**Background**

A specialist maker of handling equipment sells through dealers to workshops and laboratories. Their small parts have to be fetched from one bench and set down at the next. They need a mobile manipulator: a driverless wheeled base that carries a six-axis collaborative arm and a place for parts. Dealers set it up, add fixtures and repair it on site. About 100 are built a year.

**Goals**

- The arm handles 5 kg. With a gripper 150 mm long pointing down, it works on benches 900 mm high, at least 500 mm beyond the machine's front edge.
- 25 kg of parts ride on the machine, on a place where dealers can fix trays without drilling.
- It drives at 1.2 m/s or more, climbs 5% ramps, keeps its grip over 10 mm dips and crosses 15 mm door sills while moving.
- It works for two hours between charges and docks to charge by itself.
- A dealer can exchange a failed arm joint on site with hand tools, and reach the arm's electronics without taking the machine apart.

**Constraints**

- Footprint with the arm folded: at most 1050 x 650 mm. It must turn on the spot in an aisle 1.3 m wide.
- Mass without load: at most 150 kg.
- Tool face to ISO 9409-1-50-4-M6, with 24 V for the gripper at an eight-pin M8 socket.
- People must be detected on every side. A stop button on the machine and one on the hand-held operator panel must each stop both base and arm, over two channels.
- If power fails, the arm must hold its load.
- Indoor use on level industrial floors; the arm is protected to IP54.

# The design

### What the brief asks in newtons

**Arm.** The worst case is full stretch, 943 mm from the shoulder axis to the tool face. The load asks 5 x 9.81 x 0.943 = 46 N m. The links add about 54 N m, with estimated masses of 8.4 kg for the upper arm, 2.3 for the forearm and 1.2 for each of two wrist links. The shoulder needs 100 N m.

**Drive.** At the mass limit plus both loads, 180 kg climbs 5% (88 N), rolls (35 N at 2%) and accelerates at 0.5 m/s² (90 N). That is 213 N, or 6.7 N m at each of two 125 mm wheels.

### Where the wheels and the arm go

| Choice | Option | At the brief's limits | Result |
|---|---|---|---|
| Driven axle | 38 mm behind the middle, four casters | turns in 1.14 m | taken |
| | at the rear casters, 305 mm back | turns in 1.64 m | too wide |
| Wheel mounting | rigid | a 10 mm dip lifts the wheel clear | no drive |
| | sprung arm | wheel drops 15 mm | taken |
| Arm's place | deck at 930 mm, 230 mm ahead of the middle | 660 mm beyond the front | taken |
| | same deck, in the middle | 430 mm | too short |
| | on the base's top, 352 mm | 290 mm | too short |
| Joint sizes | three large, three small | shoulder 100 N m | taken |
| | six large | about 7.5 kg more at the wrists, 164 N m | too heavy |
| | six small | 11 N m rated | too weak |

So a cabinet lifts the arm to bench height and houses its electronics. The deck behind the arm takes two slotted rails, 137 mm apart, for the parts.

### Keeping the driven wheels on the floor

Each gearmotor hangs in a steel channel that pivots 178 mm ahead of the axle. A 3.3 N/mm spring, 240 mm from the pivot, presses with 150 N. That gives 150 x 240/178 = 202 N at the wheel, and about 245 N with the drive's own weight. The long, soft spring still leaves about 185 N in a 10 mm dip. At a friction of 0.5 both wheels grip with 245 N, against the 213 N needed.

A sill strikes the casters first. Gussets therefore stand on the chassis plate on both sides of each caster stem, with an arch 32 mm wide and 40 mm high for its nut.

### Carrying the arm on a profile frame

The cabinet is 30 mm slotted aluminium profile, because saw and drill jig suit 100 a year. Under the arm a 25.4 mm plate sits between two 30 x 60 cross members, which are tied to the side rails by brackets and flat braces. The plate spreads the foot's load: the 293 N m that the shoulder's brake can reach, over two M8 screws at 121 mm, is 1210 N each.

### One joint layout in two sizes

A frameless motor drives a 101:1 strain wave gear whose own crossed roller bearing carries the output. Everything has a hollow middle for the wires.

| Axis | Asked at full stretch | Rated / peak |
|---|---|---|
| Base | acceleration only | 100 / 150 N m |
| Shoulder | 100 N m | 100 / 150 |
| Elbow | about 42 N m | 100 / 150 |
| Wrist 1 | about 8 N m | 11 / 28 |
| Wrist 2 | about 4 N m | 11 / 28 |
| Wrist 3 | 5 N m with the load 100 mm off axis | 11 / 28 |

The large rating is 1.3 N m x 101 x 0.76 = 100 N m. All axes turn at 180°/s.

**Coupling.** Screws stand in one face. Their heads pass notches in the other, the joint is twisted by 11° (small: 14°), and a spanner tightens them through the seam. Ten M4 at 3 kN hold 10 x 3000 x 0.15 x 0.051 = 230 N m; eight M3 at 1.6 kN hold 60 N m. Both exceed the motors' peaks. A large brake can reach 2.9 x 101 = 293 N m; the radial screw that pins the spigot against turning back bears 160 N m more.

**Brake.** Without power a sprung catch rises between the six arms of a star on the motor shaft. In the large joints the star slips at 1.6 to 2.9 N m, which limits the shock to 293 N m; the loaded arm asks 1 N m there. The gear's momentary rating must be checked against that, and a weaker disc spring fitted if it is lower.

### Materials and processes

| Pieces | Material | Process |
|---|---|---|
| Chassis, swing arms | steel S235 | laser cut, bent; chassis welded |
| Wheel treads | NBR | moulded onto turned hubs |
| Top cover, skirts | ABS | thermoformed, routed |
| Light bands | acrylic | extruded, sawn |
| Corner guards | PETG | printed |
| Posts, rails, cross members | 6063-T6 | sawn profile, drilled |
| Wall panels | acrylic | laser cut, rim routed |
| Arm plate | 6061-T6 | milled |
| Joint housings, elbow | A356 | sand cast, milled |
| Output flanges | 7075-T6 | turned, milled |
| Tubes, tube ends, axles, foot, tool flange | 6061-T6 | turned, some milled |
| Motor shafts | 42CrMo4 | turned |
| Joint caps | ABS | injection moulded |
| Control box | steel DC01 | laser cut, bent, welded |

At 300 housings of each size a year, a sand core forms the wire room round the motor, which a cutter can't reach. Casting asks for blended branches and stock on the seats. The covers ask for draft and even skins.

### Seeing and stopping

Two 270° safety scanners hang at opposite corners and look through the slot between skirts and cover. The light bands' lit walls stand 55 mm inside the skirts' faces and the scanner axes 54 mm, so beams along the sides pass outside the light. Either stop button opens two contactors in series and cuts the arm's 48 V. The safety controller cuts the wheel brakes' current, so they close whatever the motor controller does.

### Wires and power

A 24 V, 40 Ah battery lies low and aft, against the arm's weight. An inverter feeds the arm's 48 V supply. Four twisted wires, two for power and two for the bus, run from joint to joint through the hollow axles and are tied beside each plug, which keeps the joint's twist off it.

Bought in: battery, gearmotors, casters, scanners, strain wave gears, frameless motors, encoders, controllers and inverter.

### Assembly and service

The chassis is welded, then takes casters, drives, battery, electronics tray and covers. The cabinet is built on four load posts, the control box goes in, and the top frame closes it. The arm is twisted together from the foot outward, wired and capped.

The battery slides out at the rear. The cabinet's left wall lifts out after one screw. A joint comes off once its cap, plugs and cable ties are freed, and at both its couplings the seam cover, alignment screw and coupling screws.

### Check against the brief

| Target | Verdict |
|---|---|
| 5 kg at the bench | met: about 80 N m at the shoulder, of 100, at the 500 mm asked for; 97 N m at the farthest reach |
| 500 mm beyond the front | met: 660 mm, measured from the stop button at the front |
| 25 kg of parts | met: 14 N m in each rail at midspan, under 10 MPa where 6063-T6 yields at 170; rail ends bear over the frame, and trays clamp in the slots |
| 1.2 m/s | met: 1.5 m/s at 230 rpm |
| 5% ramp | torque met, 6.7 of 8 N m; grip to be tested |
| 10 mm dips | travel met, 15 mm; grip to be tested |
| 15 mm sills | to be tested, at no more than 0.8 m/s |
| Two hours | to be tested: 960 Wh allows 480 W on average; the arm at full power takes the total to 590 W, which lasts 1.6 hours. The buyer must state the duty cycle; above 480 W it needs a larger battery |
| Self-docking, joint exchange, IP54 | to be tested; the charging station isn't in the model yet |
| Access to electronics | met through the left wall |
| Footprint | met: about 930 x 580 mm, of 1050 x 650 |
| Turning in 1.3 m | met: 1.14 m |
| 150 kg | estimated 130 kg, to be weighed |
| Tool face and socket | met: four M6 on a 50 mm circle, 63 mm spigot, 31.5 mm recess; M8 with eight pins, 24 V |
| Detection, two-channel stops | provided; to be tested |
| Stopping with the arm stretched out sideways | missed: the shoulder's brake grips with 162 N m or more, and 138 N m can start to tip the machine |
| Holding without power | to be tested |

**Weak spots**

- At full stretch the shoulder has no continuous reserve. If the load's centre lies 100 mm beyond the tool face, shoulder (104 N m) and wrist 1 (12 N m) pass their continuous ratings, though not their peaks. The control must limit the load or the time there.
- The scanners' beams pass the light bands by only 1 mm, and the button bracket on the front right corner covers up to the last half degree of their fields. Bands and bracket must move inward before release, by a distance worked out from the beam's width.
- The drive springs can't be locked and take 490 N off the casters. With 5 kg stretched out sideways, (1324 − 490) x 0.203 − 100 = 69 N m keeps the machine upright, and 38 N m if the casters there point inward. The arm must start and stop gently. A stop button doesn't let it: the shoulder's brake then grips with at least 1.6 x 101 = 162 N m, and with the casters inward 100 + 38 = 138 N m starts to tip the machine. The control must therefore hold the tool to 0.25 m/s at full stretch, where 180°/s would give it 3 m/s. That leaves under 1% of the moving energy; stopping tests must show whether the limit is low enough. It doesn't replace a lock: before release each swing arm needs one that holds it, even without power, whenever the arm is unfolded. The model below doesn't have it yet. Still to be worked out are how it grips the swing arm at whatever height the wheel stands, against 245 x 0.178 = 44 N m on the side that lifts and up to (1324 − 245) x 0.178 = 192 N m on the side that the machine leans on, where it fits, and how the safety controller knows that it has closed before the arm unfolds. So is the moment that tips the machine forward, over the front casters.
- It can't climb a 15 mm sill from standstill.
- The brake catches only at the next star arm: 60°/101 = 0.6°, up to 10 mm at the tool. The buyer has yet to be asked whether the load may sink that far.
- The joints have no hard stops, so the control must count their turns.

design.py (build123d, millimetres) builds the pieces and their assembly, and ends with product, the parts list, where each made piece names the folder of its shop programs. Its other words: bodies: what moves as one, the first standing still; joins: how the copies of a body hold; joints: a tree, each at 0 in the pose drawn; stops: copies that meet at the end of a range; couples: gears, screws, belts and cables; followers: pushed along until they touch; rolls: how it runs on the floor; springs: their two ends; order: each copy with the way it comes from, and how far; show: about six seconds of the product at work; along: threaded on before the wire is fixed; bends: pressed aside as the other moves; carries: the load of its use; yearly: how many are made in a year; spec: the ratings, loads, sizes and flows of such a product; drives: what moves each axis; tools: tool points with their payload; harnesses: wires and cables with their ends, holds and runs, cut to length. Part 1 of 5:

FILE: design.py
"""Mobile manipulator: a wheeled base, a cabinet of slotted profile and a six-axis collaborative arm. Its front is -x."""

from math import atan2, copysign, cos, degrees, hypot, radians, tan
from types import SimpleNamespace

from build123d import *


PITCH = {2: 0.4, 2.5: 0.45, 3: 0.5, 4: 0.7, 5: 0.8, 6: 1, 8: 1.25, 12: 1.5, 16: 1.5, 22: 1.5}
CLEAR = {2: 2.2, 2.5: 2.9, 3: 3.4, 4: 4.5, 5: 5.5, 6: 6.6, 8: 9, 12: 13}
PRESS, SNUG, BEARING_FIT, SLIP, BOND, LEAD_IN = 0.04, 0.02, 0.01, 0.04, 0.06, 0.4  # fits on the diameter; chamfer of seats and spigots
PANEL_HOLE, TIE_MOUNT = 16.5, (12.5, 12.5, 3.5)
ON_FLOOR = (Align.CENTER, Align.CENTER, Align.MIN)
HANGING = (Align.CENTER, Align.CENTER, Align.MAX)

# Arm
ARM_X, DECK_Z = -230, 930
SHOULDER_H, UPPER_ARM, FOREARM, WRIST_SIDE, WRIST_UP, TOOL_OUT = 89.2, 425, 392.25, 109.15, 94.65, 82.3
POSE = (0, 46.5, -100, 53, -4, 0)
CAP_SLOPE, CAP_WALL, POST_BOSS = 20, 2.2, 4.5
GASKET_FREE, GASKET_T = 1.5, 1  # closed-cell foam, free and squeezed
BOARD_T, STAR_T, PLATE_T = 1.6, 1.9, 1.52
STAR_UP, BOARD_UP, HUB_UP, READER_UP, DISC_UP, SHAFT_UP, RING_UP, AXLE_UP = 1.5, 6, 7.5, 7.94, 12.2, 14, 14.8, 21.2  # above a housing's bulkhead
READER_H, READER_W, READER_SCREW, READER_PITCH, HEAD_H = 9, 16, 12.5, 9, 3.5
SET_SCREW, RING_COLLAR, RING_TRACK, ENCODER_SOCKET = 2.5, 3.6, 2.5, (6, 14.5)  # on the thin axle a set screw takes 0.04 N m and threadlocker
SOLENOID_T, SOLENOID_W, SOLENOID_H, SOLENOID_SCREWS, SOLENOID_POLE = 10, 12, 20, 8, 8
ARMATURE_D, PLUNGER_D, PLUNGER_OUT, PLUNGER_KNOB, BRAKE_STROKE, POLE_GAP = 4, 2, 1.8, 3, 2.5, 0.2
CATCH_D, CATCH_DEPTH, CATCH_UP, CATCH_BORE, CATCH_ROOF, REAMER_RUN = 6, 8.5, 1, 4.2, 3, 0.6
CATCH_SPRING_D, CATCH_SPRING_WIRE, CATCH_SPRING_COILS, CATCH_SPRING_FREE = 3.8, 0.3, 9, 12  # 0.5 N with the catch up, 1 N with it down
CATCH_SPRING_FITTED = CATCH_DEPTH + REAMER_RUN + CATCH_UP - CATCH_ROOF
SEAL_W, SEAL_PLATE_T, SEAL_PLATE_GAP, GREASE_HOLE = 4, 1.3, 0.5, 2
RETAINER_T, RETAINER_W, RETAINER_GROOVE, RETAINER_DEPTH = 1, 2, 1.1, 0.6  # the ring that keeps the rear bearing in its seat
TAB_W, TAB_HEAD, BUSH_RIM, TRANSISTOR_H, GAP_PAD = 5.5, 2.5, 0.8, 1, (13, 5)
PLATE_TONGUE, PLATE_SLIT = (6, 3), 1.6
SPIGOT_H, SPIGOT_PLAY, SEAM_RING_T, SEAM_BAND_T, SEAM_STRETCH, COUPLING_WASHER = 4.8, 0.1, 1.5, 1.6, 1.5, 0.5
PILOT_H, AXLE_DOWN = SPIGOT_H + 0.2, 2
ALIGN_SCREW, ALIGN_DROP, ALIGN_HOLE, ALIGN_THREAD, ALIGN_SPOT, ALIGN_SINK = 3, 2.5, 3.1, 8.5, 6.5, 0.5
GEAR_RATIO = 101
# Sections of a cap: shares of its height, of its radius toward the branch, and of the seat's slope.
CAP_ROWS = [(-0.1, -0.002, 1), (0.3, 0.018, 0.68), (0.64, 0.04, 0.32), (0.88, 0.06, 0.09), (1, 0.07, 0)]

# A joint module's z is its axis, from the output face; its side branch points along x.
LARGE = SimpleNamespace(
    name="Large", d=120, wall=4, seam=11.5, branch_d=116, branch_z=70.7, branch_x=65, blend=8,
    cap_top=143.5, cap_radii=(1.006, 0.974, 0.935, 0.86, 0.7),
    screw=4, screws=10, screw_circle=102, screw_len=10, twist=11, notch=9, spigot=90, rim_d=111, rim_t=3, neck_d=92,
    gear_d=110, gear_len=34, ring_len=22, spline_d=85, flex_d=62, gear_circle=102, gear_screws=12, gear_screw_len=30,
    spline_circle=77, spline_screws=16, spline_screw_len=16, counterbore=8, head_seat=3, ledge=60, bulkhead=84,
    stator_d=85, stator_len=24, stator_top=71.5, rotor_d=48, lead_x=33, lead_y=-16, lead_z=74.5, lead_hole=9,
    bearing="6805", bearing_bore=25, bearing_mid=28.8, bearing_d=37, bearing_w=7,
    cam_seat=28, collar_d=32, seal_d=42, rotor_seat=30, shaft_bore=20.5, axle_d=19, axle_bore=16, axle_press=0.04,
    align_angle=112.5, align_len=20, duct_r=25, recess=40, pin_angle=180,
    clutch_d=35, clutch_t=0.8, clutch_free=1.7, clutch_fitted=1.1, clip_t=1.2, clip_w=3, groove_d=22.9,
    bridges=[(15, -40), (33, -22), (33, 22)], bridge_pitch=8, tab_x=25.5, tab_tie=9,
    star_d=60, star_root=51, disc_d=50.8, hub_d=34, disc_seat=28, board_d=102, board_flat=44,
    post_r=46, post_angles=(45, 135, 225, 315), column=20, post=18, reader_angle=180, brake_angle=262, rib_angles=range(67, 294, 25),
    socket_x=34, socket_pitch=13, tube_d=86, tube_seat=80, tube_bore=78.9, end_len=20,
    rated=100, peak=150)  # N m; rated by the motor, 1.3 N m at 76% through the gear
SMALL = SimpleNamespace(
    name="Small", d=77, wall=3.5, seam=10.5, branch_d=75, branch_z=52.65, branch_x=42, blend=6,
    cap_top=102, cap_radii=(1.006, 0.974, 0.915, 0.785, 0.6),  # wrist 3's cap passes the forearm at every angle of wrists 1 and 2
    screw=3, screws=8, screw_circle=63, screw_len=8, twist=14, notch=7, spigot=54, rim_d=70, rim_t=2.5, neck_d=55,
    gear_d=70, gear_len=23.5, ring_len=15, spline_d=50, flex_d=36, gear_circle=64, gear_screws=8, gear_screw_len=20,
    spline_circle=44, spline_screws=8, spline_screw_len=12, counterbore=6, head_seat=2, ledge=44, bulkhead=62,
    stator_d=50, stator_len=15, stator_top=51, rotor_d=29, lead_x=18, lead_y=-9, lead_z=53.2, lead_hole=6.5,
    bearing="6802", bearing_bore=15, bearing_mid=17.9, bearing_d=24, bearing_w=5,
    cam_seat=17, collar_d=20, seal_d=26, rotor_seat=18, shaft_bore=11, axle_d=10, axle_bore=7.5, axle_press=0.03,
    align_angle=95, align_len=16, duct_r=14.5, recess=22, pin_angle=270,
    clutch_d=19.5, clutch_t=0.4, clutch_free=0.9, clutch_fitted=0.55, clip_t=1, clip_w=2.1, groove_d=13.4,
    bridges=[(2, -26), (19.5, -14), (19.5, 14.5)], bridge_pitch=5, tab_x=14, tab_tie=7,
    star_d=34, star_root=26, disc_d=25, hub_d=18, disc_seat=16, board_d=68, board_flat=27.5,
    post_r=24.5, post_angles=(60, 180, 300), column=15, post=6, reader_angle=120, brake_angle=240, rib_angles=(),
    socket_x=19.7, socket_pitch=8, tube_d=75, tube_seat=71, tube_bore=70.2, end_len=16,
    rated=11, peak=28)  # N m; rated by what the size 14 gear bears on average
for m in (LARGE, SMALL):
    m.gear_z = m.seam - 0.5
    m.gear_top = m.gear_z + m.gear_len
    m.ring_z = m.gear_top - m.ring_len
    m.front_z = m.gear_z - m.bearing_w + 0.5
    m.rear_z = m.bulkhead - 2 - m.bearing_w
    m.stator_z = m.stator_top - m.stator_len
    m.seal_top = m.gear_top + SEAL_PLATE_GAP + SEAL_PLATE_T
    m.clip_up = STAR_UP + STAR_T + m.clutch_fitted
    m.cam_top = m.gear_top - 6
    m.star_seat = m.bearing_bore - 1
    m.hub_seat = m.star_seat - 1
    m.axle_seat = m.axle_d - 0.8
    m.rim_z = m.branch_z + m.branch_d / 2 + 3 - m.d / 2 * tan(radians(CAP_SLOPE))
    m.board_z = m.bulkhead + BOARD_UP
    m.plate_z = m.board_z + BOARD_T + m.column
    m.well_z = m.plate_z + PLATE_T + m.post
    m.branch = Pos(m.branch_x, 0, m.branch_z) * Rot(0, 90, 0)
    m.rim = Pos(0, 0, m.rim_z) * Rot(0, -CAP_SLOPE, 0)
    m.reader = Rot(0, 0, m.reader_angle) * Pos(m.disc_d / 2, 0, 0)
    m.catch = Rot(0, 0, m.brake_angle) * Pos(m.star_d / 2, 0, 0)
    m.brake = m.catch * Pos(PLUNGER_OUT, 0, 0)
    m.posts = [Rot(0, 0, a) * Pos(m.post_r, 0, 0) for a in m.post_angles]

FOOT_D, FOOT_H, FOOT_EDGE, FOOT_CIRCLE, FOOT_SEAT, FOOT_FLAT = 149, SHOULDER_H - LARGE.branch_z, 10, 132, 8, 62
FOOT_BOLT_HOLE, FOOT_POCKET, FOOT_DOWEL, FOOT_GLAND_Z, FOOT_PORT = 8.5, 15, 8, 9.2, 24
TUBE_LAP, TUBE_PIN, TUBE_PIN_L = 22, 4, 8
FOREARM_SIDE = WRIST_SIDE - WRIST_UP
ELBOW_DROP, ELBOW_H, ELBOW_END_D, ELBOW_NECK_D, ELBOW_MOUTH, ELBOW_SOCKET = LARGE.branch_x - FOREARM_SIDE, 94, 84, 82, 59, 21
UPPER_TUBE = UPPER_ARM - 2 * (LARGE.branch_x + LARGE.end_len)
FOREARM_TUBE = FOREARM - SMALL.branch_x - SMALL.end_len - ELBOW_MOUTH + ELBOW_SOCKET
TOOL_LEN, TOOL_ROOM, TOOL_SOCKET_Z, TOOL_BOARD_D, TOOL_BOARD_SCREWS = TOOL_OUT - SMALL.branch_z, 18, -12, 50, 41
TOOL_SPACER, TOOL_SEAM, TOOL_PLUG = 3, 6, 8
TOOL_TIE_X, TOOL_TIE_PITCH, TOOL_TIE_HOLE = -6, 6.5, 3
TOOL_SOCKET_PITCH = 1  # M8 connector, IEC 61076-2-104
TOOL_SPIGOT, TOOL_RECESS, TOOL_STEP, TOOL_CIRCLE, TOOL_DOWEL = 63, 31.5, 6.5, 50, 6  # ISO 9409-1-50-4-M6

# Base: covers
BASE_L, BASE_W, BASE_H, BASE_R = 890, 580, 352, 55
COVER_LOW, COVER_SHOULDER, PLATFORM_L, PLATFORM_W, PLATFORM_R, COVE_R, SKIN_T, DRAFT = 213, 314, 800, 490, 16, 28, 3.5, 3
SKIRT_LOW, SKIRT_ARCH, SKIRT_TOP, SKIRT_DEPTH, SKIRT_EDGE, ARCH_R = 56, 144, 180, 40, 8, 55
SIDE_STRIP, SIDE_APRON, END_STRIP, END_APRON = (345, 386), (-200, 166), (188, 232), 108  # strips: toward the scanner, toward the guard
WINDOW_Y, WINDOW_Z, WINDOW_L, WINDOW_H = 40, 277, 48, 30
PAD_Z, PAD_W, PAD_H, PAD_SCREWS = (90, 142), 34, 28, 60
SONAR_Y, SONAR_Z, SONAR_PITCH, SONAR_D = 143, 162, 27, 16
SIDE_SONAR, SIDE_SONAR_AT, TUB_WINDOW, TUB_WINDOW_AT = (34, 64, 9), (-369, 90), 17, (-322, 74)
REAR_SLOTS = [(s * y, z, 90 - s * 12) for s in (-1, 1) for y, z in ((68, 92), (79, 142))]
SLOT_FIELD, SLOT_FIELD_DEPTH = (104, 26), 0.8
BAND_T, BAND_FACE, BAND_LIT, BAND_DEPTH, BAND_TOP, BAND_FOOT, SIDE_BAND, END_BAND = 3, 55, 2, 62, 216, 10, 670, 350
STRIP_Z, STRIP_HOLE, SIDE_STRIP_LEADS, END_STRIP_LEADS = 198, 6.5, (108, -140), (0, 88)
SIDE_BAND_SCREWS, END_BAND_SCREWS = (-245, 0, 245), (-120, 120)
CLEAT_L, CLEAT_T, CLEAT_IN, CLEAT_SCREW, CLEAT_PITCH, SIDE_CLEATS = 110, 10, 57, 50, 70, (-190, 190)
CLEAT_INSERT, DRIVER_HOLE = (5, 8), 9  # the skirts are unscrewed from below, those at the ends through the tub's floor
GUARD_SCREWS, BUTTON_PANEL, BUTTON_Z, BUTTON_PITCH = [(376, 236), (394, 218)], (374, 216), 14.5, 28
SCANNER_X, SCANNER_Y, SCANNER_LOW, SCANNER_SCREWS = 391, 236, 144, [(-8, -28), (-8, 28)]
SHIELD_SCREWS, SHIELD_DROP = [(362, 159), (350, 180), (330, 237)], 15

# Base: chassis and drive
SHEET, HEAVY_SHEET, LIGHT_SHEET = 3.04, 4.76, 1.9
WHEEL_D, WHEEL_W, TREAD_T, DRIVE_X, TRACK, AXLE_D, KEY = 125, 32, 8, 38, 445, 14, 5  # key and keyway: DIN 6885
AXLE_Z, KEY_TOP, HUB_HOLE = WHEEL_D / 2, AXLE_D / 2 + 2.3, 20
CASTER_X, CASTER_Y, CASTER_H, CASTER_TRAIL = 305, 203, 156.5, 38
CHASSIS_X, CHASSIS_Y, CHASSIS_TOP = 402, 247, CASTER_H + HEAVY_SHEET
TUB_W, TUB_L, TUB_LOW, TUB_NOTCH = 196, 808, 52, (380, 100)
BULKHEAD_X, BULKHEAD_W, BULKHEAD_LIP, FRAME_TOP, FRAME_X, FRAME_Y, FRAME_WINDOW = 254, 410, 28, 303.5, 385, 242, (490, 380)
FRAME_LOW = FRAME_TOP - HEAVY_SHEET
GUSSET_IN, GUSSET_OUT, GUSSET_Y = 90, 82, (BULKHEAD_W + SHEET) / 2
GUSSET_ARCH_W, GUSSET_ARCH_H = 32, 40  # room for a caster's nut and a ring spanner
COVER_POST, COVER_SCREWS = 45, [(x, y) for x in (-20, 240) for y in (-215, 215)] + [(-330, 60)]
MOUNT_Z, MOUNT_X, LOAD_POST, LOAD_POST_X = 354, 324, (63.5, 25.4), 343
MOTOR_Y, GEARBOX_W, GEARBOX_THREAD, SHIM_T = 160, 66, 13, 1.52
SWING_Y, SWING_W = MOTOR_Y - SHIM_T / 2, GEARBOX_W + SHIM_T  # the gearbox seats on the outer cheek, with its shim at the inner one
SWING_TOP, SWING_END, PIVOT_X, PIVOT_Z, PIVOT_D, BUSH_D, BUSH_L = 126, 125, -140, 99, 12, 14, 6
SPRING_X, SPRING_D, SPRING_WIRE, SPRING_COILS, SPRING_FREE, CUP_H, CUP_SCREWS = 100, 28, 2.8, 12, 124, 48, 54  # 3.3 N/mm: 150 N level, 82 N at full droop
DROOP, SWING_RANGE = 21, (-4.9, 6.6)  # the wheel drops 15 and rises 20
SPRING_FITTED = CHASSIS_TOP + CUP_H - 5 - SWING_TOP
MOTOR_SCREWS, MOTOR_LEAD_X = [(DRIVE_X + x, z) for x in (-27, 27) for z in (84, 102)], -85
GEARBOX_Z, MOTOR_Z, MOTOR_TAIL_D = (34, 115), 87, 54
BATTERY, BATTERY_X, BATTERY_WINDOW = (360, 183, 94), 80, (300, 180)  # aft, against the arm's weight; it slides out of the tub's rear end, under the chassis plate
TUB_FLOOR, STRAP_W, STRAP_LIP, STRAP_SCREWS = TUB_LOW + SHEET, 50, 20, [(60, -15), (60, 15)]
SERVICE_X, SERVICE_EDGE, SERVICE_Z, ISOLATOR_HOLE = (352, 427), 28, (68, 156), 22.5  # battery switch and charger socket stand in the rear skirt's two windows
SERVICE_SCREWS = [(362, 84), (362, 140)]
TRAY_L, TRAY_W, TRAY_POST, TRAY_SCREWS = 480, 370, 55, (225, 170)
TRAY_Z = CHASSIS_TOP + TRAY_POST
TRAY_TOP = TRAY_Z + SHEET
CABLE_WAY_X, CAMERA_X, CAMERA_SCREWS = -335, -421, 45
# Units on the tray: middle and size; each is held by two M4 screws from below.
TRAY_UNITS = {"Base computer": (-165, 105, 115, 110, 50), "Router": (-25, 115, 113, 89, 28), "Safety controller": (-170, -100, 96, 90, 45),
              "Motor controller": (-35, -90, 140, 110, 25), "Fuse block": (165, -115, 90, 60, 32)}
CONTACTORS, CONTACTOR = [(165, -35), (85, -35)], (55, 45, 45)
POWER_BOARD, POWER_BOARD_AT, POWER_BOARD_SCREWS = (140, 100), (135, 90), (64, 44)
LIGHT, SONAR = "LED_24V RED GREEN BLUE", "+5V TRIG_{0} ECHO_{0} GND +5V TRIG_SIDE_{0} ECHO_SIDE_{0} GND"
POWER_SOCKETS = {  # kind, nets, place on the board, angle
    "J1": ("VH", "+24V GND", 45, -41, 0), "J2": ("VH", "PC_24V GND -", -62, 28, 90), "J3": ("XH", "NET_24V GND", -62, 12, 90), "J4": ("XH", "SAFE_24V GND RESET_KEY", -62, -14, 90),
    "J5": ("PH", LIGHT, 5, -43, 0), "J6": ("PH", LIGHT, 5, 43, 0), "J7": ("PH", LIGHT, -22, -43, 0), "J8": ("PH", LIGHT, 63, 0, 90),
    "J9": ("XH", SONAR.format("L"), -45, -43, 0), "J10": ("XH", SONAR.format("R"), -45, 43, 0),
    "J11": ("PH", "POWER_KEY GND LAMP GND RESET_KEY SAFE_24V", -22, 43, 0), "J12": ("PH", "BUS_A BUS_B GND", -62, -1, 90)}
LEAD_HOLE, BULKHEAD_WINDOWS, BULKHEAD_SILL = 26, (-120, 0, 120), 220
TRAY_HOLES = [(MOTOR_LEAD_X, -SWING_Y - 5), (MOTOR_LEAD_X - 10, SWING_Y + 5)]
SOCKET_PLATES, SOCKET_PLATE, SOCKET_PITCH, SOCKET_SCREWS, SOCKET_MOUTH = [(-312, -120, 90), (-170, -211, 0)], (90, 36), 32, 72, 12
TOP_SOCKETS = ["Top socket", "Top stop socket", "Top network socket", "Top halt socket"]

# Cabinet
CABINET_L, CABINET_W, PROFILE, SLOT, SLOT_LIP, SLOT_DEPTH, CORE, CORE_THREAD = 750, 460, 30, 8.2, 2.2, 9, 6.8, 21  # 30 series profile, slot 8
POST_X, POST_Y = (CABINET_L - PROFILE) / 2, (CABINET_W - PROFILE) / 2
INNER_L, INNER_W = CABINET_L - 2 * PROFILE, CABINET_W - 2 * PROFILE
POST_TOP = DECK_Z - SHEET
TOP_RAIL_Z, SIDE_RAIL_Z, END_RAIL_Z = POST_TOP - PROFILE / 2, 420, MOUNT_Z + PROFILE / 2 + 2
PANEL_T, PANEL_LAP, FLOOR_T = 8, 8.6, 7.94
TONGUE_T, TONGUE_W, FREE_LAP = 7.5, 10, 8  # the sheet's edge is routed to size, and has room to grow at the sides and the top
PULL, PULL_Z = (40, 11), 452
SILL, SILL_X, HATCH_LAP, HATCH_LOCK = 6.35, (-250, 250), 5, (20, -POST_Y)  # of the left panel
FLOOR_TOP = SIDE_RAIL_Z - SLOT / 2 + FLOOR_T
FRONT_PANEL_X = -POST_X - PANEL_T / 2
ARM_PLATE, ARM_PLATE_BORE, ARM_PLATE_SCREWS = (168, 146, 25.4), 80, (-62, -22, 22, 62)
CROSS_X = [ARM_X + s * (ARM_PLATE[0] + PROFILE) / 2 for s in (-1, 1)]
DECK_HOLE, GROMMET_D, DECK_SCREWS = (-288, -116), 44, [(x, s * POST_Y) for x in (ARM_X, HATCH_LOCK[0], 190) for s in (-1, 1)]
DECK_RAIL_X, END_PLATE_H = (120, 257), 70
FLOOR_HOLES = [(-312, -136), (215, -165)]
BRACKET, BRACKET_T, KEY_HOLE = 35, 4.5, 6
# Under the arm: cross members of 30 x 60, brackets at their ends and braces behind the side walls; 100 N m pitch the arm's foot by 0.35 mrad.
BRACE_W, BRACE_FOOT, BRACE_NOTCH = 28, 325, (64, 24)
# A bracket: its cross member, the way it points along x, its side, and where the brace that it clamps meets the bottom rail. The left wall stays clear before the control box.
CROSS_BRACKETS = [(0, 1, -1, None), (0, 1, 1, None), (1, -1, -1, -BRACE_FOOT), (1, -1, 1, -BRACE_FOOT), (1, 1, -1, None), (1, 1, 1, BRACE_FOOT)]
BRACE_FEET = [(foot, side) for _, _, side, foot in CROSS_BRACKETS if foot]
PENDANT_W, PENDANT_H, PENDANT_T, PENDANT_Z, PENDANT_WALL, PENDANT_GLAND = 344, 238, 43, 795, 3.5, 20
SCREEN, SCREEN_U, PENDANT_STOP, PENDANT_POWER = (262, 196), -20, (146, 18), (146, 76)
PENDANT_SCREWS = [(-164, -111), (149, -111), (164, 111), (-164, 111), (-20, 112), (-20, -112)]
PEGS, HOLDER_SCREWS, KEYHOLE_DROP, PEG_THREAD = [(-90, 60), (90, 60)], [(-90, -70), (90, -70)], 14, 8.8
KEYHOLE_D, HOLDER_OUT, HOLDER_LIP, PENDANT_FREEDRIVE = 20, 68, 11, (146, -40)
HOOK_AT, HOOK_W, HOOK_OUT, HOOK_SCREWS, HANK_D, HANK_TURNS, HANK_OUT, HANK_PITCH = (-120, 830), 30, 66, (22, 46), 290, 3, 20, 13  # for the pendant's spare cable
STOP_BOX, STOP_BOX_Z, STOP_BOX_SCREWS = (68, 132, 72), 820, 110
STOP_GLAND, PENDANT_ENTRY = (-98, 402), (-225, 470)
CASE_L, CASE_H, CASE_D, CASE_T, CASE_LIP, CASE_FOOT, CASE_X, CASE_BACK = 475, 345, 250, 1.21, 20, 25, 85, 165
CASE_Z = FLOOR_TOP + CASE_FOOT
CASE_FEET, HANDLE_SCREWS, CASE_ENTRY, CASE_FAN = [(x, y) for x in (-130, 130) for y in (-90, -205)], 130, (-165, 55), (-150, 230)
MAINS_ENTRY, EARTH_STUDS, DOOR_STUD, FLOOR_STUD = (-80, 115), [(-95, 30), (200, 50)], (150, 130), (-205, -150)
HANDLE_FINGERS, LID_SCREW_IN = 18, 12
DOOR_SCREWS = [(x, z) for x in (-200, 200) for z in (11, CASE_H - 11)]
DOOR_LOCK, LOCK_DEPTH, CAM_W, CAM_BITE = (-195, 165), 14, 16, 3
RACK_W, RACK_Z, RACK_SCREWS = 210, (150, 285), [(x, z) for x in (-85, 85) for z in (180, 245)]
# Units on the control case's back wall: middle along it and up it, length, height, depth.
CASE_UNITS = {"Arm safety board": (-115, 235, 210, 170, 60), "Arm computer": (115, 240, 210, 160, 70), "Arm supply": (60, 70, 218, 105, 63)}
INVERTER, INVERTER_AT, FAN = (220, 95, 140), (-290, 30), 120
FAN_SCREWS = [(u, v) for u in (-52.5, 52.5) for v in (-52.5, 52.5)]  # 120 mm fan, 105 square
# A fan in the right wall blows 50 m3/h in at the inverter and the control box's inlet; the box's outlet faces a filter in the rear wall. 155 W warm the air by 7 K.
CABINET_FAN, GRILLE_SLOT, GRILLE_PITCH, GRILLE_ROWS = (-180, 560), (46, 7), (52, 12), 8
CABINET_OUTLET = (CASE_BACK + CASE_FAN[0], CASE_Z + CASE_FAN[1])


# Features that many pieces share

def turned(outline, lead_ins=(), rounds=(), mode=Mode.ADD):
    """Revolves (diameter, z) corners about z; the corners listed by index get a lead-in, or (index, radius) a round."""
    with BuildSketch(Plane.XZ) as section:
        corners = [(d / 2, z) for d, z in outline]
        with BuildLine():
            Polyline(corners, close=True)
        make_face()
        for k in lead_ins:
            chamfer(section.vertices().sort_by_distance((*corners[k], 0))[0], LEAD_IN)
        for k, radius in rounds:
            fillet(section.vertices().sort_by_distance((*corners[k], 0))[0], radius)
    return revolve(section.sketch, Axis.Z, mode=mode)


def tapped(size, depth):
    """A blind thread with its tap drill's run-out."""
    sunk(size, depth)
    sunk(round(size - PITCH[size] + 0.001, 1 if size > 3 else 2), depth + 2 * PITCH[size])


def reamed(d, depth):
    """A blind dowel hole with its drill's run-out."""
    sunk(d, depth)
    sunk(round(d - 0.2, 1), depth + REAMER_RUN)


def sunk(d, depth):
    Cylinder(d / 2, depth, align=HANGING, mode=Mode.SUBTRACT)


def block(x0, x1, y0, y1, z0, z1, mode=Mode.ADD):
    with Locations(((x0 + x1) / 2, (y0 + y1) / 2, (z0 + z1) / 2)):
        Box(abs(x1 - x0), abs(y1 - y0), abs(z1 - z0), mode=mode)


def circle_of(d, count, z=0):
    """Places on a bolt circle, half a step off the x axis."""
    return [Rot(0, 0, 360 * (k + 0.5) / count) * Pos(d / 2, 0, z) for k in range(count)]


def corners(x, y):
    return [(-x, -y), (x, -y), (x, y), (-x, y)]


def make_ring(bore, d, height, z=0):
    with BuildPart() as ring:
        turned([(bore, z), (d, z), (d, z + height), (bore, z + height)])
    return ring.part


# Standard parts

CAP_HEAD = {2: (3.8, 1.5), 2.5: (4.5, 2), 3: (5.5, 2.5), 4: (7, 3), 5: (8.5, 4), 6: (10, 5), 8: (13, 6)}
BUTTON_HEAD = {3: (5.7, 2), 4: (7.6, 2.5), 5: (9.5, 3), 6: (10.5, 4), 8: (14, 5)}
HEXAGON = {2.5: 5, 3: 5.5, 4: 7, 5: 8, 6: 10, 8: 13, 12: 18}
STUD = {3: 4.5, 5: 6}  # of a standoff


def hexagon(across, z, height, mode=Mode.ADD):
    with BuildSketch(Plane.XY.offset(z)) as flats:
        RegularPolygon(across / 2, 6, major_radius=False)
    extrude(flats.sketch, height, mode=mode)


def make_cap_screw(size, length):
    head, key = CAP_HEAD[size]
    with BuildPart() as screw:
        turned([(0, -length), (size, -length), (size, 0), (head, 0), (head, size), (0, size)])
        hexagon(key, size, -0.55 * size, Mode.SUBTRACT)
    return screw.part


def make_button_screw(size, length):
    head, key = BUTTON_HEAD[size]
    with BuildPart() as screw:
        turned([(0, -length), (size, -length), (size, 0), (head, 0), (0.9 * head, 0.22 * size), (0.45 * head, 0.55 * size), (0, 0.55 * size)])
        hexagon(key, 0.55 * size, -0.35 * size, Mode.SUBTRACT)
    return screw.part


def make_hex_screw(size, length):
    with BuildPart() as screw:
        Cylinder(size / 2, length, align=HANGING)
        hexagon(HEXAGON[size], 0, {3: 2, 4: 2.8, 6: 4}[size])
    return screw.part


def make_set_screw(size):
    """As long as it is thick, with a flat point."""
    with BuildPart() as screw:
        turned([(0, -size), (size - 0.6, -size), (size, 0.3 - size), (size, 0), (0, 0)])
        hexagon(1.3, 0, -1, Mode.SUBTRACT)
    return screw.part


def make_coupling_screw(m):
    """Its captive washer bridges the track, and bears on z = 0."""
    with BuildPart() as screw:
        with Locations((0, 0, COUPLING_WASHER)):
            add(make_hex_screw(m.screw, m.screw_len))
        Cylinder(m.screw + 0.25, COUPLING_WASHER, align=ON_FLOOR)
    return screw.part


def make_dowel(d, length):
    with BuildPart() as dowel:
        turned([(0, 0), (d, 0), (d, length), (0, length)], lead_ins=(1, 2))
    return dowel.part


def make_nut(size, height, insert=0):
    with BuildPart() as nut:
        hexagon(HEXAGON[size], 0, height)
        if insert:
            with Locations((0, 0, height)):
                Cone(0.47 * HEXAGON[size], 0.4 * HEXAGON[size], insert, align=ON_FLOOR)
        Hole(size / 2)
    return nut.part


def make_standoff(size, length):
    with BuildPart() as standoff:
        hexagon(HEXAGON[size], 0, length)
        Cylinder(size / 2, STUD[size], align=HANGING)
        with Locations((0, 0, length)):
            sunk(size, min(length - 0.6, 2.2 * size))
    return standoff.part


def make_tie_mount():
    with BuildPart() as mount:
        Box(*TIE_MOUNT[:2], 1.2, align=ON_FLOOR)
        Box(7, 5, TIE_MOUNT[2], align=ON_FLOOR)
        block(-1.6, 1.6, -3, 3, 1.2, 2.6, Mode.SUBTRACT)
    return mount.part


def make_blanking_plug():
    with BuildPart() as plug:
        turned([(0, -8), (16, -8), (16, 0), (20, 0), (20, 3), (0, 3)], lead_ins=(4,))
        block(-6, 6, -0.8, 0.8, 1.5, 3, Mode.SUBTRACT)
    return plug.part


def make_gland(size, cable, stem=8):
    across, height = {12: (15, 22), 16: (19, 25)}[size]
    with BuildPart() as gland:
        turned([(0, -stem), (size, -stem), (size, 5.5), (across + 1.8, 5.5), (across + 1.8, height - 6), (size, height), (0, height)])
        hexagon(across, 0, 3.5)
        Hole(cable / 2)
    return gland.part


# Joint modules

def housing_skin(m, low, high, out):
    """The barrel from low to high with its side branch blended in."""
    with BuildPart() as skin:
        with Locations((0, 0, low)):
            Cylinder(m.d / 2, high - low, align=ON_FLOOR, rotation=(0, 0, 180))
        with Locations(Pos(0, 0, m.branch_z) * Rot(0, 90, 0)):
            Cylinder(m.branch_d / 2, out, align=ON_FLOOR)
        fillet([e for e in skin.edges() if e.geom_type not in (GeomType.LINE, GeomType.CIRCLE)], m.blend)
    return skin.part


def housing_room(m, high, out, wall):
    """The cored room under the cap and in the branch, round the motor's barrel, its bosses and the ribs."""
    with BuildPart() as room:
        with Locations(Pos(0, 0, m.branch_z) * Rot(0, 90, 0)):
            Cylinder(m.spigot / 2 - 1.5, out, align=ON_FLOOR)
        Cylinder(m.d / 2 - 0.2, m.ledge, align=ON_FLOOR, rotation=(0, 0, 180), mode=Mode.SUBTRACT)
        with Locations((0, 0, m.ledge)):
            Cylinder(m.d / 2 - wall, high - m.ledge, align=ON_FLOOR, rotation=(0, 0, 180))
        Cylinder(m.stator_d / 2 + m.wall, m.bulkhead, align=ON_FLOOR, rotation=(0, 0, 180), mode=Mode.SUBTRACT)
        if m.rib_angles:
            with Locations(m.posts):
                Cylinder(POST_BOSS, m.bulkhead, align=ON_FLOOR, mode=Mode.SUBTRACT)
            with Locations([Rot(0, 0, a) * Pos(m.d / 2 - m.wall, 0, 0) for a in m.rib_angles]):
                Box(7, 3.2, high, align=ON_FLOOR, mode=Mode.SUBTRACT)
    return room.part


def align_port(m, d):
    """Where the alignment screw's axis leaves the diameter d, under a coupling face."""
    return Rot(0, 0, m.align_angle) * Pos(d / 2, 0, -ALIGN_DROP) * Rot(0, 90, 0)


def align_seat(m, d):
    return align_port(m, d - 2 * ALIGN_SINK)


def duct_depth(m):
    return (m.spigot - SPIGOT_PLAY) / 2 - m.duct_r + 1.2


def coupling_face(m, face, d):
    """Pilot bore and threads that take an output flange or a tube end, and the hole of the alignment screw.

    The dry, clamped face holds 230 N m (small: 60) at a friction of 0.15. The screw pins the spigot, so that the bayonet can't turn back, and bears 160 N m more (95).
    """
    with Locations(face):
        sunk(m.spigot, PILOT_H)
        Cone(m.spigot / 2, m.spigot / 2 + LEAD_IN, LEAD_IN, align=HANGING, mode=Mode.SUBTRACT)
    with Locations([face * p for p in circle_of(m.screw_circle, m.screws)]):
        tapped(m.screw, m.screw_len - m.rim_t + 1.5 * PITCH[m.screw])
    with Locations(face * align_seat(m, d)):
        sunk(ALIGN_HOLE, (d - m.spigot) / 2)
        Cylinder(ALIGN_SPOT / 2, m.align_len, align=ON_FLOOR, mode=Mode.SUBTRACT)


def housing_bores(m):
    """Diameter and depth of the seats of gear, seal plate, stator and rear bearing."""
    return [(m.gear_d, m.gear_top), (m.stator_d + 4, m.seal_top), (m.stator_d, m.stator_top), (m.stator_d - 4, m.stator_top + 1),
            (m.bearing_d - BEARING_FIT, m.bulkhead - 2), (m.bearing_d - 3, m.bulkhead + 1)]


def make_housing(m):
    with BuildPart() as housing:
        add(housing_skin(m, 0, m.cap_top, m.branch_x + 10))
        split(bisect_by=Plane(m.branch), keep=Keep.BOTTOM)
        split(bisect_by=Plane(m.rim), keep=Keep.BOTTOM)
        split(bisect_by=Plane.XY.offset(m.seam), keep=Keep.TOP)
        add(housing_room(m, m.cap_top, m.branch_x + 1, m.wall), mode=Mode.SUBTRACT)
        mouth = m.seam
        for d, top in housing_bores(m):
            Cylinder(d / 2, top, align=ON_FLOOR, mode=Mode.SUBTRACT)
            if top - mouth > 4:
                with Locations((0, 0, mouth)):
                    Cone(d / 2 + LEAD_IN, d / 2, LEAD_IN, align=ON_FLOOR, mode=Mode.SUBTRACT)
            mouth = top
        with Locations((0, 0, m.rear_z)):
            sunk(m.bearing_d + 2 * RETAINER_DEPTH, RETAINER_GROOVE)
        coupling_face(m, m.branch, m.branch_d)
        with Locations([p * Rot(180, 0, 0) for p in circle_of(m.gear_circle, m.gear_screws, m.gear_top)]):
            tapped(m.screw, m.gear_screw_len - m.ring_len + 1.5 * PITCH[m.screw])
        with Locations([Pos(0, 0, m.bulkhead) * p for p in m.posts]):
            tapped(3, 5.5)
        with Locations([m.reader * Pos(READER_SCREW, s * READER_PITCH / 2, m.bulkhead) for s in (-1, 1)]):
            tapped(2.5, 6)
        mouth = m.stator_d / 2 + m.wall + 1
        with Locations(Pos(mouth, m.lead_y, m.lead_z) * Rot(0, 90, 0)):  # opens behind the stator, whose leads are threaded through ahead of it
            sunk(m.lead_hole, mouth - m.lead_x + 2)
        with Locations(Pos(0, 0, m.bulkhead) * m.catch):
            reamed(CATCH_D, CATCH_DEPTH)
    return housing.part


def bayonet_tracks(m):
    """Notches that pass the screws' heads, and the tracks that their shanks are twisted into."""
    r = m.screw_circle / 2
    with BuildSketch() as tracks:
        for k in range(m.screws):
            angle = 360 * (k + 0.5) / m.screws
            with BuildLine(mode=Mode.PRIVATE):
                path = CenterArc((0, 0), r, angle, m.twist)
            SlotArc(path, CLEAR[m.screw])
            with Locations(Rot(0, 0, angle + m.twist) * Pos(r + 4, 0)):
                SlotCenterToCenter(8, m.notch)
    return tracks.sketch


def spool(m):
    """Outside of a coupling: spigot, rim, the groove for the screws' heads, and the collar under the seam ring."""
    groove_top = m.gear_z - 3
    return [(m.spigot - SPIGOT_PLAY, -SPIGOT_H), (m.spigot - SPIGOT_PLAY, 0), (m.rim_d, 0), (m.rim_d, m.rim_t), (m.neck_d, m.rim_t), (m.neck_d, groove_top), (m.rim_d, groove_top)]


def make_output_flange(m):
    pilot, floor = m.gear_z + 2, m.front_z - 1
    with BuildPart() as flange:
        turned([*spool(m), (m.rim_d, m.gear_z), (m.neck_d, m.gear_z), (m.neck_d, pilot), (m.spline_d, pilot), (m.spline_d, m.gear_z),
                (m.bearing_d, m.gear_z), (m.bearing_d, floor), (m.axle_seat, floor), (m.axle_seat, -AXLE_DOWN), (m.recess, -AXLE_DOWN), (m.recess, -SPIGOT_H)], lead_ins=(0, 10, 12, 17))
        extrude(bayonet_tracks(m), m.rim_t, mode=Mode.SUBTRACT)
        with Locations(circle_of(m.spline_circle, m.spline_screws, m.head_seat)):
            Hole(CLEAR[m.screw] / 2)
            sunk(m.counterbore, m.head_seat + SPIGOT_H)
        with Locations(align_port(m, m.spigot - SPIGOT_PLAY)):  # a greasing nozzle screws in here in place of the alignment screw, so the grease crosses no joint
            sunk(ALIGN_SCREW, ALIGN_THREAD)
            sunk(ALIGN_SCREW - PITCH[ALIGN_SCREW], duct_depth(m))
        with Locations(Rot(0, 0, m.align_angle) * Pos(m.duct_r, 0, m.gear_z)):  # opens at the wave generator
            sunk(GREASE_HOLE, m.gear_z + ALIGN_DROP)
    return flange.part


def make_motor_shaft(m):
    seat, cam, rotor, star, hub = m.bearing_bore + BEARING_FIT, m.cam_seat + PRESS, m.rotor_seat - BOND, m.star_seat - SLIP, m.hub_seat - SLIP
    shoulder, rotor_z, rotor_top, top = m.front_z + m.bearing_w, m.stator_z + 1, m.stator_top - 1, m.bulkhead + SHAFT_UP
    star_z, groove_z, groove_top, hub_z = (m.bulkhead + up for up in (STAR_UP - 0.3, m.clip_up - 0.1, m.clip_up + m.clip_t, HUB_UP))
    with BuildPart() as shaft:  # groove: DIN 471
        turned([(seat, m.front_z), (seat, shoulder), (cam, shoulder), (cam, m.cam_top), (m.collar_d, m.cam_top), (m.collar_d, rotor_z),
                (rotor, rotor_z), (rotor, rotor_top), (m.cam_seat, rotor_top + 1.5), (m.cam_seat, m.rear_z), (seat, m.rear_z), (seat, star_z),
                (star, star_z), (star, groove_z), (m.groove_d, groove_z), (m.groove_d, groove_top), (star, groove_top), (star, hub_z),
                (hub, hub_z), (hub, top), (m.shaft_bore, top), (m.shaft_bore, m.front_z)], lead_ins=(0, 2, 4, 19))
    return shaft.part


def make_seal_plate(m):
    """Walls the greased gear off from motor, brake and encoders. Its boss reaches into the flexspline and carries the shaft seal."""
    rim, boss, low = m.stator_d + 4 - BOND, m.seal_d + 4, -SEAL_PLATE_T - SEAL_W - LEAD_IN
    with BuildPart() as plate:
        turned([(m.seal_d, low), (boss, low), (boss, -SEAL_PLATE_T), (rim, -SEAL_PLATE_T), (rim, 0), (m.collar_d + 2, 0),
                (m.collar_d + 2, -SEAL_PLATE_T), (m.seal_d, -SEAL_PLATE_T)], lead_ins=(0,))
    return plate.part


def make_shaft_seal(m):
    """Its lip faces the gear."""
    d, lip = m.seal_d + 0.1, m.collar_d - 0.2
    with BuildPart() as seal:
        turned([(d, -SEAL_W), (d, 0), (lip + 1, 0), (lip + 1, -2), (lip, -3), (lip + 0.8, -3.6), (lip + 2.6, -3.6), (lip + 2.6, -1.2), (d - 2, -1.2), (d - 2, -SEAL_W)], lead_ins=(1,))
    return seal.part


def make_axle(m):
    seat, top, ring_z = m.axle_seat + m.axle_press, m.bulkhead + AXLE_UP, m.bulkhead + RING_UP
    with BuildPart() as axle:
        turned([(seat, -AXLE_DOWN), (seat, m.front_z - 1), (m.axle_d, m.front_z - 1), (m.axle_d, ring_z), (m.axle_seat - SLIP, ring_z),
                (m.axle_seat - SLIP, top), (m.axle_bore, top), (m.axle_bore, -AXLE_DOWN)], lead_ins=(0, 5))
    return axle.part


def make_axle_bush(m):
    """Rounds a mouth of the hollow axle for the wires."""
    d, bore, rim = m.axle_bore + 2 * PRESS, m.axle_bore - 1.2, m.axle_seat - 0.3
    with BuildPart() as bush:
        turned([(bore, -5), (d, -5), (d, 0), (rim, 0), (rim, BUSH_RIM), (bore, BUSH_RIM)], rounds=((0, 0.4), (5, 1.2)))
    return bush.part


def make_brake_star(m):
    """Slips between its bronze collar and a disc spring of 600 N (small: 155), at 1.6 to 2.9 N m (0.25 to 0.45) for a friction of 0.1 to 0.18.

    The loaded arm asks 1 N m (0.08) at the motor.
    """
    with BuildPart() as star:
        with BuildSketch() as outline:
            Circle(m.star_root / 2)
            with PolarLocations(m.star_d / 4, 6, start_angle=m.brake_angle + 30):
                RectangleRounded(m.star_d / 2, m.star_d / 10, 1)
            fillet([v for v in outline.vertices() if abs(hypot(v.X, v.Y) - m.star_root / 2) < 0.01 and abs(v.Y) > 0.01], 1)
        extrude(amount=STAR_T)
        Hole(m.star_seat / 2)
    return star.part


def make_friction_collar(m):
    """Pressed on the shaft, down to the rear bearing's inner ring."""
    bore, foot, d = m.bearing_bore + BEARING_FIT - m.axle_press, m.bearing_mid - 0.5, m.bearing_d - 4
    with BuildPart() as collar:
        turned([(bore, -2), (foot, -2), (foot, -1.4), (d, -1.4), (d, STAR_UP), (bore, STAR_UP)], lead_ins=(0,))
    return collar.part


def make_disc_spring(m):
    """At its free height, about its middle."""
    bore, half = m.star_seat + 0.2, m.clutch_free / 2
    with BuildPart() as spring:
        turned([(bore, half), (bore, half - m.clutch_t), (m.clutch_d, -half), (m.clutch_d, m.clutch_t - half)])
    return spring.part


def make_circlip(m):
    r = m.groove_d / 2
    with BuildPart() as clip:
        with BuildSketch():
            with Locations((-m.clip_w / 5, 0)):
                Circle(r + 0.8 * m.clip_w)
            with Locations([(r + 1.2, s * 2.4) for s in (-1, 1)]):
                Circle(1.7)
                Circle(0.8, mode=Mode.SUBTRACT)
            Circle(r, mode=Mode.SUBTRACT)
            with Locations((r, 0)):
                Rectangle(10, 1.6, mode=Mode.SUBTRACT)
        extrude(amount=m.clip_t)
    return clip.part


def make_retaining_ring(m):
    """Takes the wave generator's thrust toward the output, and leaves the shaft 0.1 of end play."""
    d = m.bearing_d + 2 * RETAINER_DEPTH
    with BuildPart() as ring:
        add(make_ring(d - 2 * RETAINER_W, d, RETAINER_T))
        block(-d, 0, -2.5, 2.5, 0, RETAINER_T, Mode.SUBTRACT)
    return ring.part


def make_brake_catch():
    """Slides in the housing, which takes the star's force."""
    d, roof = CATCH_D - 0.05, CATCH_UP - CATCH_ROOF
    with BuildPart() as catch:
        turned([(0, CATCH_UP), (d, CATCH_UP), (d, -CATCH_DEPTH), (CATCH_BORE, -CATCH_DEPTH), (CATCH_BORE, roof), (0, roof)], lead_ins=(1,))
    return catch.part


def make_brake_spring():
    return make_ring(CATCH_SPRING_D - 2 * CATCH_SPRING_WIRE, CATCH_SPRING_D, CATCH_SPRING_FITTED)


HUB_SCREW, RING_SCREW = (Pos(0, 0, z) * Rot(0, 90, 0) for z in ((HUB_UP + DISC_UP) / 2, RING_UP + RING_COLLAR / 2))


def make_encoder_hub(m):
    with BuildPart() as hub:
        turned([(m.hub_seat, HUB_UP), (m.hub_d, HUB_UP), (m.hub_d, DISC_UP), (m.disc_seat - BOND, DISC_UP), (m.disc_seat - BOND, SHAFT_UP), (m.hub_seat, SHAFT_UP)], lead_ins=(4,))
        with Locations(HUB_SCREW):
            Cylinder(SET_SCREW / 2, m.hub_d, align=ON_FLOOR, mode=Mode.SUBTRACT)
    return hub.part


def make_magnet_ring(m):
    collar, d, track = m.axle_seat + 2 * SET_SCREW + 1, m.disc_d - 7, RING_UP + RING_COLLAR
    with BuildPart() as ring:
        turned([(m.axle_seat, RING_UP), (collar, RING_UP), (collar, track), (d, track), (d, track + RING_TRACK), (m.axle_seat, track + RING_TRACK)], lead_ins=(3, 4))
        with Locations(RING_SCREW):
            Cylinder(SET_SCREW / 2, collar, align=ON_FLOOR, mode=Mode.SUBTRACT)
    return ring.part


def make_gap_pad():
    """Leads a large half bridge's 0.7 W into the housing; at its free height. A wrist's 0.1 W goes into the board's planes."""
    with BuildPart() as pad:
        Box(*GAP_PAD, BOARD_UP - TRANSISTOR_H + 0.5, align=ON_FLOOR)
    return pad.part


def make_reader_bracket():
    with BuildPart() as bracket:
        Box(7, 15.88, READER_UP, align=ON_FLOOR)
        with GridLocations(0, READER_PITCH, 1, 2):
            Hole(CLEAR[2.5] / 2)
    return bracket.part

def make_drive_board(m):
    with BuildPart() as board:
        with BuildSketch():
            Circle(m.board_d / 2)
            Circle(m.hub_d / 2 + 1, mode=Mode.SUBTRACT)
            with Locations((m.board_flat + 10, 0)):
                Rectangle(20, m.board_d, mode=Mode.SUBTRACT)
            with Locations(m.reader * Pos(READER_SCREW + 11, 0)):
                RectangleRounded(30, READER_W + 1.5, 1, mode=Mode.SUBTRACT)
            with Locations(m.posts):
                Circle(1.6, mode=Mode.SUBTRACT)
            with Locations(m.brake):
                Circle(1.85, mode=Mode.SUBTRACT)
                with GridLocations(0, SOLENOID_SCREWS, 1, 2):
                    Circle(CLEAR[2] / 2, mode=Mode.SUBTRACT)
        extrude(amount=BOARD_T)
    return board.part


def make_cooling_plate(m, outline):
    """The brake's solenoid stands through the notch; the wires of J1 and J2 are tied to the two tabs."""
    with BuildPart() as plate:
        with BuildSketch():
            add(outline)
            with Locations(m.brake * Pos(SOLENOID_T / 2, 0)):
                RectangleRounded(2 * SOLENOID_T + 1.5, SOLENOID_W + 1.5, 1, mode=Mode.SUBTRACT)
            Circle(m.axle_d / 2 + 0.5, mode=Mode.SUBTRACT)
            with Locations(m.posts):
                Circle(CLEAR[3] / 2, mode=Mode.SUBTRACT)
        extrude(amount=PLATE_T)
        for y in (0, m.socket_pitch):
            extrude(folded(Plane.XZ.offset(-y), [(m.tab_x - 4, 0), (m.tab_x, 0), (m.tab_x, m.tab_tie + TAB_HEAD)], PLATE_T), TAB_W / 2, both=True)
            with Locations([(m.tab_x, y + s * TAB_W / 2, m.tab_tie) for s in (-1, 1)]):
                Box(4 * PLATE_T, 1.6, 2.6, mode=Mode.SUBTRACT)
    return plate.part


def make_large_cooling_plate():
    length, width = PLATE_TONGUE
    with BuildSketch() as slit:
        SlotOverall(2 * (length + PLATE_SLIT), width + 2 * PLATE_SLIT)
        SlotOverall(2 * length, width, mode=Mode.SUBTRACT)
        split(bisect_by=Plane.YZ)
    with BuildSketch() as outline:
        RectangleRounded(74, 74, 4.5)
        with Locations([p * Pos(-length - 6, 0) for p in LARGE.posts[1:3]]):
            add(slit.sketch, mode=Mode.SUBTRACT)
        with Locations((LARGE.tab_x - 3.5 + 20, 0)):
            RectangleRounded(40, 50, 8, mode=Mode.SUBTRACT)
        with Locations((-39, 0)):
            RectangleRounded(36, 40, 6, mode=Mode.SUBTRACT)
    return make_cooling_plate(LARGE, outline.sketch)


def make_small_cooling_plate():
    m = SMALL
    with BuildSketch() as outline:
        Circle(m.post_r - 1)
        with Locations(m.posts):
            Circle(4.5)
        with Locations((m.tab_x - 3.5 + 15, 0)):
            RectangleRounded(30, 29, 3, mode=Mode.SUBTRACT)
        with Locations(m.reader * Pos(14, 6)):
            RectangleRounded(28, 21, 3, mode=Mode.SUBTRACT)
        with Locations(m.reader * Pos(24, 0)):
            RectangleRounded(28, 31, 3, mode=Mode.SUBTRACT)
    return make_cooling_plate(m, outline.sketch)


def make_gasket(m):
    stretch = 1 / cos(radians(CAP_SLOPE))
    with BuildPart() as gasket:
        with BuildSketch(Plane.XY.offset((GASKET_T - GASKET_FREE) / 2)):
            Ellipse(m.d / 2 * stretch, m.d / 2)
            Ellipse((m.d / 2 - 3.2) * stretch, m.d / 2 - 3.2, mode=Mode.SUBTRACT)
        extrude(amount=GASKET_FREE)
    return gasket.part


def cap_seat(m, above=0):
    return Plane(m.rim).offset(GASKET_T + above)


def cap_dome(m, inset):
    """The cap's smooth body, so far inside its outer face; it reaches a little below the seat."""
    low = m.rim_z + GASKET_T
    with BuildPart() as dome:
        for (height, shift, slope), radius in zip(CAP_ROWS, m.cap_radii):
            tilt, r = CAP_SLOPE * slope, m.d / 2 * radius - inset * (1 - 0.6 * max(height, 0) ** 4)
            z = low + (m.cap_top - low) * height - inset * max(height, 0) ** 3 - 0.2 * inset * (height < 0)
            with BuildSketch(Plane(Pos(m.d / 2 * shift, 0, z) * Rot(0, -tilt, 0))):
                Ellipse(r / cos(radians(tilt)) + 0.001, r)
        loft()
    return dome.part


def cap_outside(m):
    """Dome, rim band and two ribs down the tall side."""
    with BuildPart() as ribs:
        with BuildSketch(Plane.YZ.offset(-0.3 * m.d)):
            with Locations([(s * 0.14 * m.d, m.rim_z - 5) for s in (-1, 1)]):
                Trapezoid(3.6, 2 * (m.cap_top - m.rim_z) - 10, 89)
        extrude(amount=-m.d)
        add(cap_dome(m, -0.5), mode=Mode.INTERSECT)
    with BuildPart() as outside:
        Cylinder(m.d / 2 + 0.7, m.cap_top, align=ON_FLOOR)
        split(bisect_by=cap_seat(m, 2.8), keep=Keep.BOTTOM)
        add(cap_dome(m, 0))
        add(ribs.part)
    return outside.part


def cap_room(m):
    with BuildPart() as room:
        add(cap_dome(m, CAP_WALL))
        with Locations([Pos(0, 0, m.well_z) * p for p in m.posts]):
            Cone(4.7, 5.1, 16, align=ON_FLOOR, mode=Mode.SUBTRACT)
    return room.part


def cap_wells(m):
    with BuildPart() as wells:
        with Locations([Pos(0, 0, m.well_z + 2) * p for p in m.posts]):
            Cone(3.1, 3.7, 16, align=ON_FLOOR)
            Cone(1.65, 1.75, 2, align=HANGING)
    return wells.part


def make_cap(m):
    with BuildPart() as cap:
        add(cap_outside(m))
        split(bisect_by=cap_seat(m), keep=Keep.TOP)
        add(cap_room(m), mode=Mode.SUBTRACT)
        add(cap_wells(m), mode=Mode.SUBTRACT)
    return cap.part


def make_seam_ring(m):
    # Slit with a knife when it is fitted, so that it opens over the coupling; the cut is left out
    return make_ring(m.rim_d + SLIP, m.rim_d + 2 * SEAM_RING_T, m.seam - 0.2)


def make_seam_band(m):
    """At its free size. It is stretched over the seam ring and pushed up to the next piece, on which its greased edge slides."""
    bore = m.rim_d + 2 * SEAM_RING_T - SEAM_STRETCH
    return make_ring(bore, bore + 2 * SEAM_BAND_T, m.seam - 5, 5)


def make_flexspline(m):
    """The gear's fixed part: hat-shaped flexspline on the outer ring of the crossed roller bearing."""
    track, bore = m.ring_z + m.ring_len / 2 - 1, m.spline_d + 0.06
    with BuildPart() as fixed:
        turned([(bore, m.ring_z), (m.gear_d - SLIP, m.ring_z), (m.gear_d - SLIP, m.gear_top), (m.flex_d - 1.2, m.gear_top), (m.flex_d - 1.2, m.gear_z + 1.5),
                (m.flex_d, m.gear_z + 1.5), (m.flex_d, m.gear_top - 0.8), (bore, m.gear_top - 0.8), (bore, track + 3), (bore + 6, track), (bore, track - 3)], lead_ins=(2,))
        with Locations(circle_of(m.gear_circle, m.gear_screws, m.gear_top)):
            Hole(CLEAR[m.screw] / 2)
    return fixed.part


def make_circular_spline(m):
    """The gear's output: rigid ring on the inner ring of the crossed roller bearing."""
    track, d = m.ring_z + m.ring_len / 2 - 1, m.spline_d - SLIP
    with BuildPart() as spline:
        turned([(m.flex_d + 0.1, m.gear_z), (d, m.gear_z), (d, track - 3), (d + 6, track), (d, track + 3), (d, m.gear_top - 2),
                (m.flex_d + 3, m.gear_top - 2), (m.flex_d + 3, m.ring_z + 1), (m.flex_d + 0.1, m.ring_z + 1)], lead_ins=(1,))
        with Locations([p * Rot(180, 0, 0) for p in circle_of(m.spline_circle, m.spline_screws, m.gear_z)]):
            sunk(m.screw, 2.5 * m.screw)
    return spline.part


def make_wave_generator(m):
    low, high, d = m.gear_z + 1.5, m.ring_z, m.flex_d - 1.3
    with BuildPart() as cam:
        turned([(m.cam_seat, low), (d, low), (d, high), (0.94 * d, high), (0.94 * d, high - 1.5), (0.8 * d, high - 1.5), (0.8 * d, high),
                (m.collar_d + 3, high), (m.collar_d + 3, m.cam_top), (m.cam_seat, m.cam_top)], lead_ins=(9,))
    return cam.part


def make_stator(m):
    low, high, bore = m.stator_z, m.stator_top, m.rotor_d + 1
    with BuildPart() as stator:
        turned([(bore + 3, low), (m.stator_d - 4, low), (m.stator_d - 4, low + 3), (m.stator_d - BOND, low + 3), (m.stator_d - BOND, high),
                (bore + 3, high), (bore + 3, high - 3), (bore, high - 3), (bore, low + 3), (bore + 3, low + 3)], lead_ins=(4,), rounds=((0, 2), (1, 2)))
        with Locations(circle_of(bore, 18, low)):
            Box(2.4, 1.5, m.stator_len, align=ON_FLOOR, mode=Mode.SUBTRACT)
    return stator.part


def make_seated_ring(bore, d, height):
    """A bought ring with broken edges."""
    with BuildPart() as ring:
        turned([(bore, 0), (d, 0), (d, height), (bore, height)], lead_ins=range(4))
    return ring.part


def make_bearing_ring(m, seat, play):
    race, w = m.bearing_mid + play, m.bearing_w
    with BuildPart() as ring:
        turned([(seat, 0), (seat, w), (race, w), (race, 0.75 * w), (race + 0.5 * w, w / 2), (race, 0.25 * w), (race, 0)], lead_ins=(0, 1))
    return ring.part


def make_optical_reader():
    with BuildPart() as reader:
        block(-3, 16, -READER_W / 2, READER_W / 2, 0, READER_H)
        block(-3, 1, -READER_W / 2, READER_W / 2, 3.6, 5.5, Mode.SUBTRACT)
        with Locations([(READER_SCREW, s * READER_PITCH / 2) for s in (-1, 1)]):
            Hole(1.35)
    return reader.part


def make_magnetic_head():
    with BuildPart() as head:
        block(9, 16, -READER_W / 2, READER_W / 2, 0, HEAD_H)
        block(-3, 9, -5, 2.5, 0, HEAD_H)
        with Locations([(READER_SCREW, s * READER_PITCH / 2) for s in (-1, 1)]):
            Hole(1.35)
    return head.part


def make_brake_solenoid():
    """48 V for 50 ms gives 1200 ampere-turns and 1.8 N across the open gap, against the spring's 0.5 N; a quarter of that current holds the closed gap with 6 N."""
    with BuildPart() as solenoid:
        Box(SOLENOID_T, SOLENOID_W, SOLENOID_H, align=ON_FLOOR)
        block(-SOLENOID_T / 2, SOLENOID_T / 2, 1 - SOLENOID_W / 2, SOLENOID_W / 2 - 1, 3.5, SOLENOID_H - 1, Mode.SUBTRACT)
        Cylinder(SOLENOID_T / 2 - 0.3, SOLENOID_H, align=ON_FLOOR)
        with Locations((0, 0, SOLENOID_H)):
            CounterBoreHole(PLUNGER_D / 2 + 0.03, ARMATURE_D / 2 + 0.05, SOLENOID_H - SOLENOID_POLE)
        with GridLocations(0, SOLENOID_SCREWS, 1, 2):
            Cylinder(1, 3.2, align=ON_FLOOR, mode=Mode.SUBTRACT)
    return solenoid.part


def make_brake_pin():
    """The solenoid's plunger, which passes outside the star and holds the catch down. A push on its knob frees the brake by hand."""
    tip, collar, pole, top = CATCH_UP - BOARD_UP - BOARD_T, -BRAKE_STROKE, SOLENOID_POLE + POLE_GAP, SOLENOID_H + PLUNGER_KNOB
    with BuildPart() as pin:
        turned([(0, tip), (PLUNGER_D, tip), (PLUNGER_D, collar - 0.8), (3.2, collar - 0.8), (3.2, collar), (PLUNGER_D, collar),
                (PLUNGER_D, pole), (ARMATURE_D, pole), (ARMATURE_D, SOLENOID_H), (6, SOLENOID_H), (6, top), (0, top)], lead_ins=(1, 10))
    return pin.part


# Links

FOOT_FACE, FOOT_TOP_D = Pos(0, 0, FOOT_H) * Rot(0, 0, 180 - LARGE.align_angle), LARGE.d + 2


def foot_pockets():
    with BuildSketch(Plane.XY.offset(FOOT_SEAT)) as pockets:
        with Locations(circle_of(FOOT_CIRCLE + 12, 4)):
            SlotCenterToCenter(12, FOOT_POCKET)
    return pockets.sketch


def make_arm_foot():
    m = LARGE
    with BuildPart() as foot:
        turned([(m.spigot, 0), (FOOT_D, 0), (FOOT_D, FOOT_EDGE), (FOOT_TOP_D, FOOT_H), (m.spigot, FOOT_H)], lead_ins=(1,))
        coupling_face(m, FOOT_FACE, FOOT_TOP_D)
        extrude(foot_pockets(), FOOT_H, mode=Mode.SUBTRACT)
        with Locations(circle_of(FOOT_CIRCLE, 4)):
            Hole(FOOT_BOLT_HOLE / 2)
        with Locations([Pos(0, s * FOOT_CIRCLE / 2, 0) * Rot(180, 0, 0) for s in (-1, 1)]):
            reamed(FOOT_DOWEL, 7)
        block(FOOT_FLAT, FOOT_D, -FOOT_PORT / 2, FOOT_PORT / 2, 0, FOOT_H, Mode.SUBTRACT)
        with Locations(Pos(FOOT_FLAT, 0, FOOT_GLAND_Z) * Rot(0, 90, 0)):
            sunk(12, 10.5)
            sunk(10.5, 20)
    return foot.part


def tube_pin(m, d, z):
    """Where the pin that clocks a glued seat leaves the diameter d."""
    return Rot(0, 0, m.pin_angle) * Pos(d / 2, 0, z) * Rot(0, 90, 0)
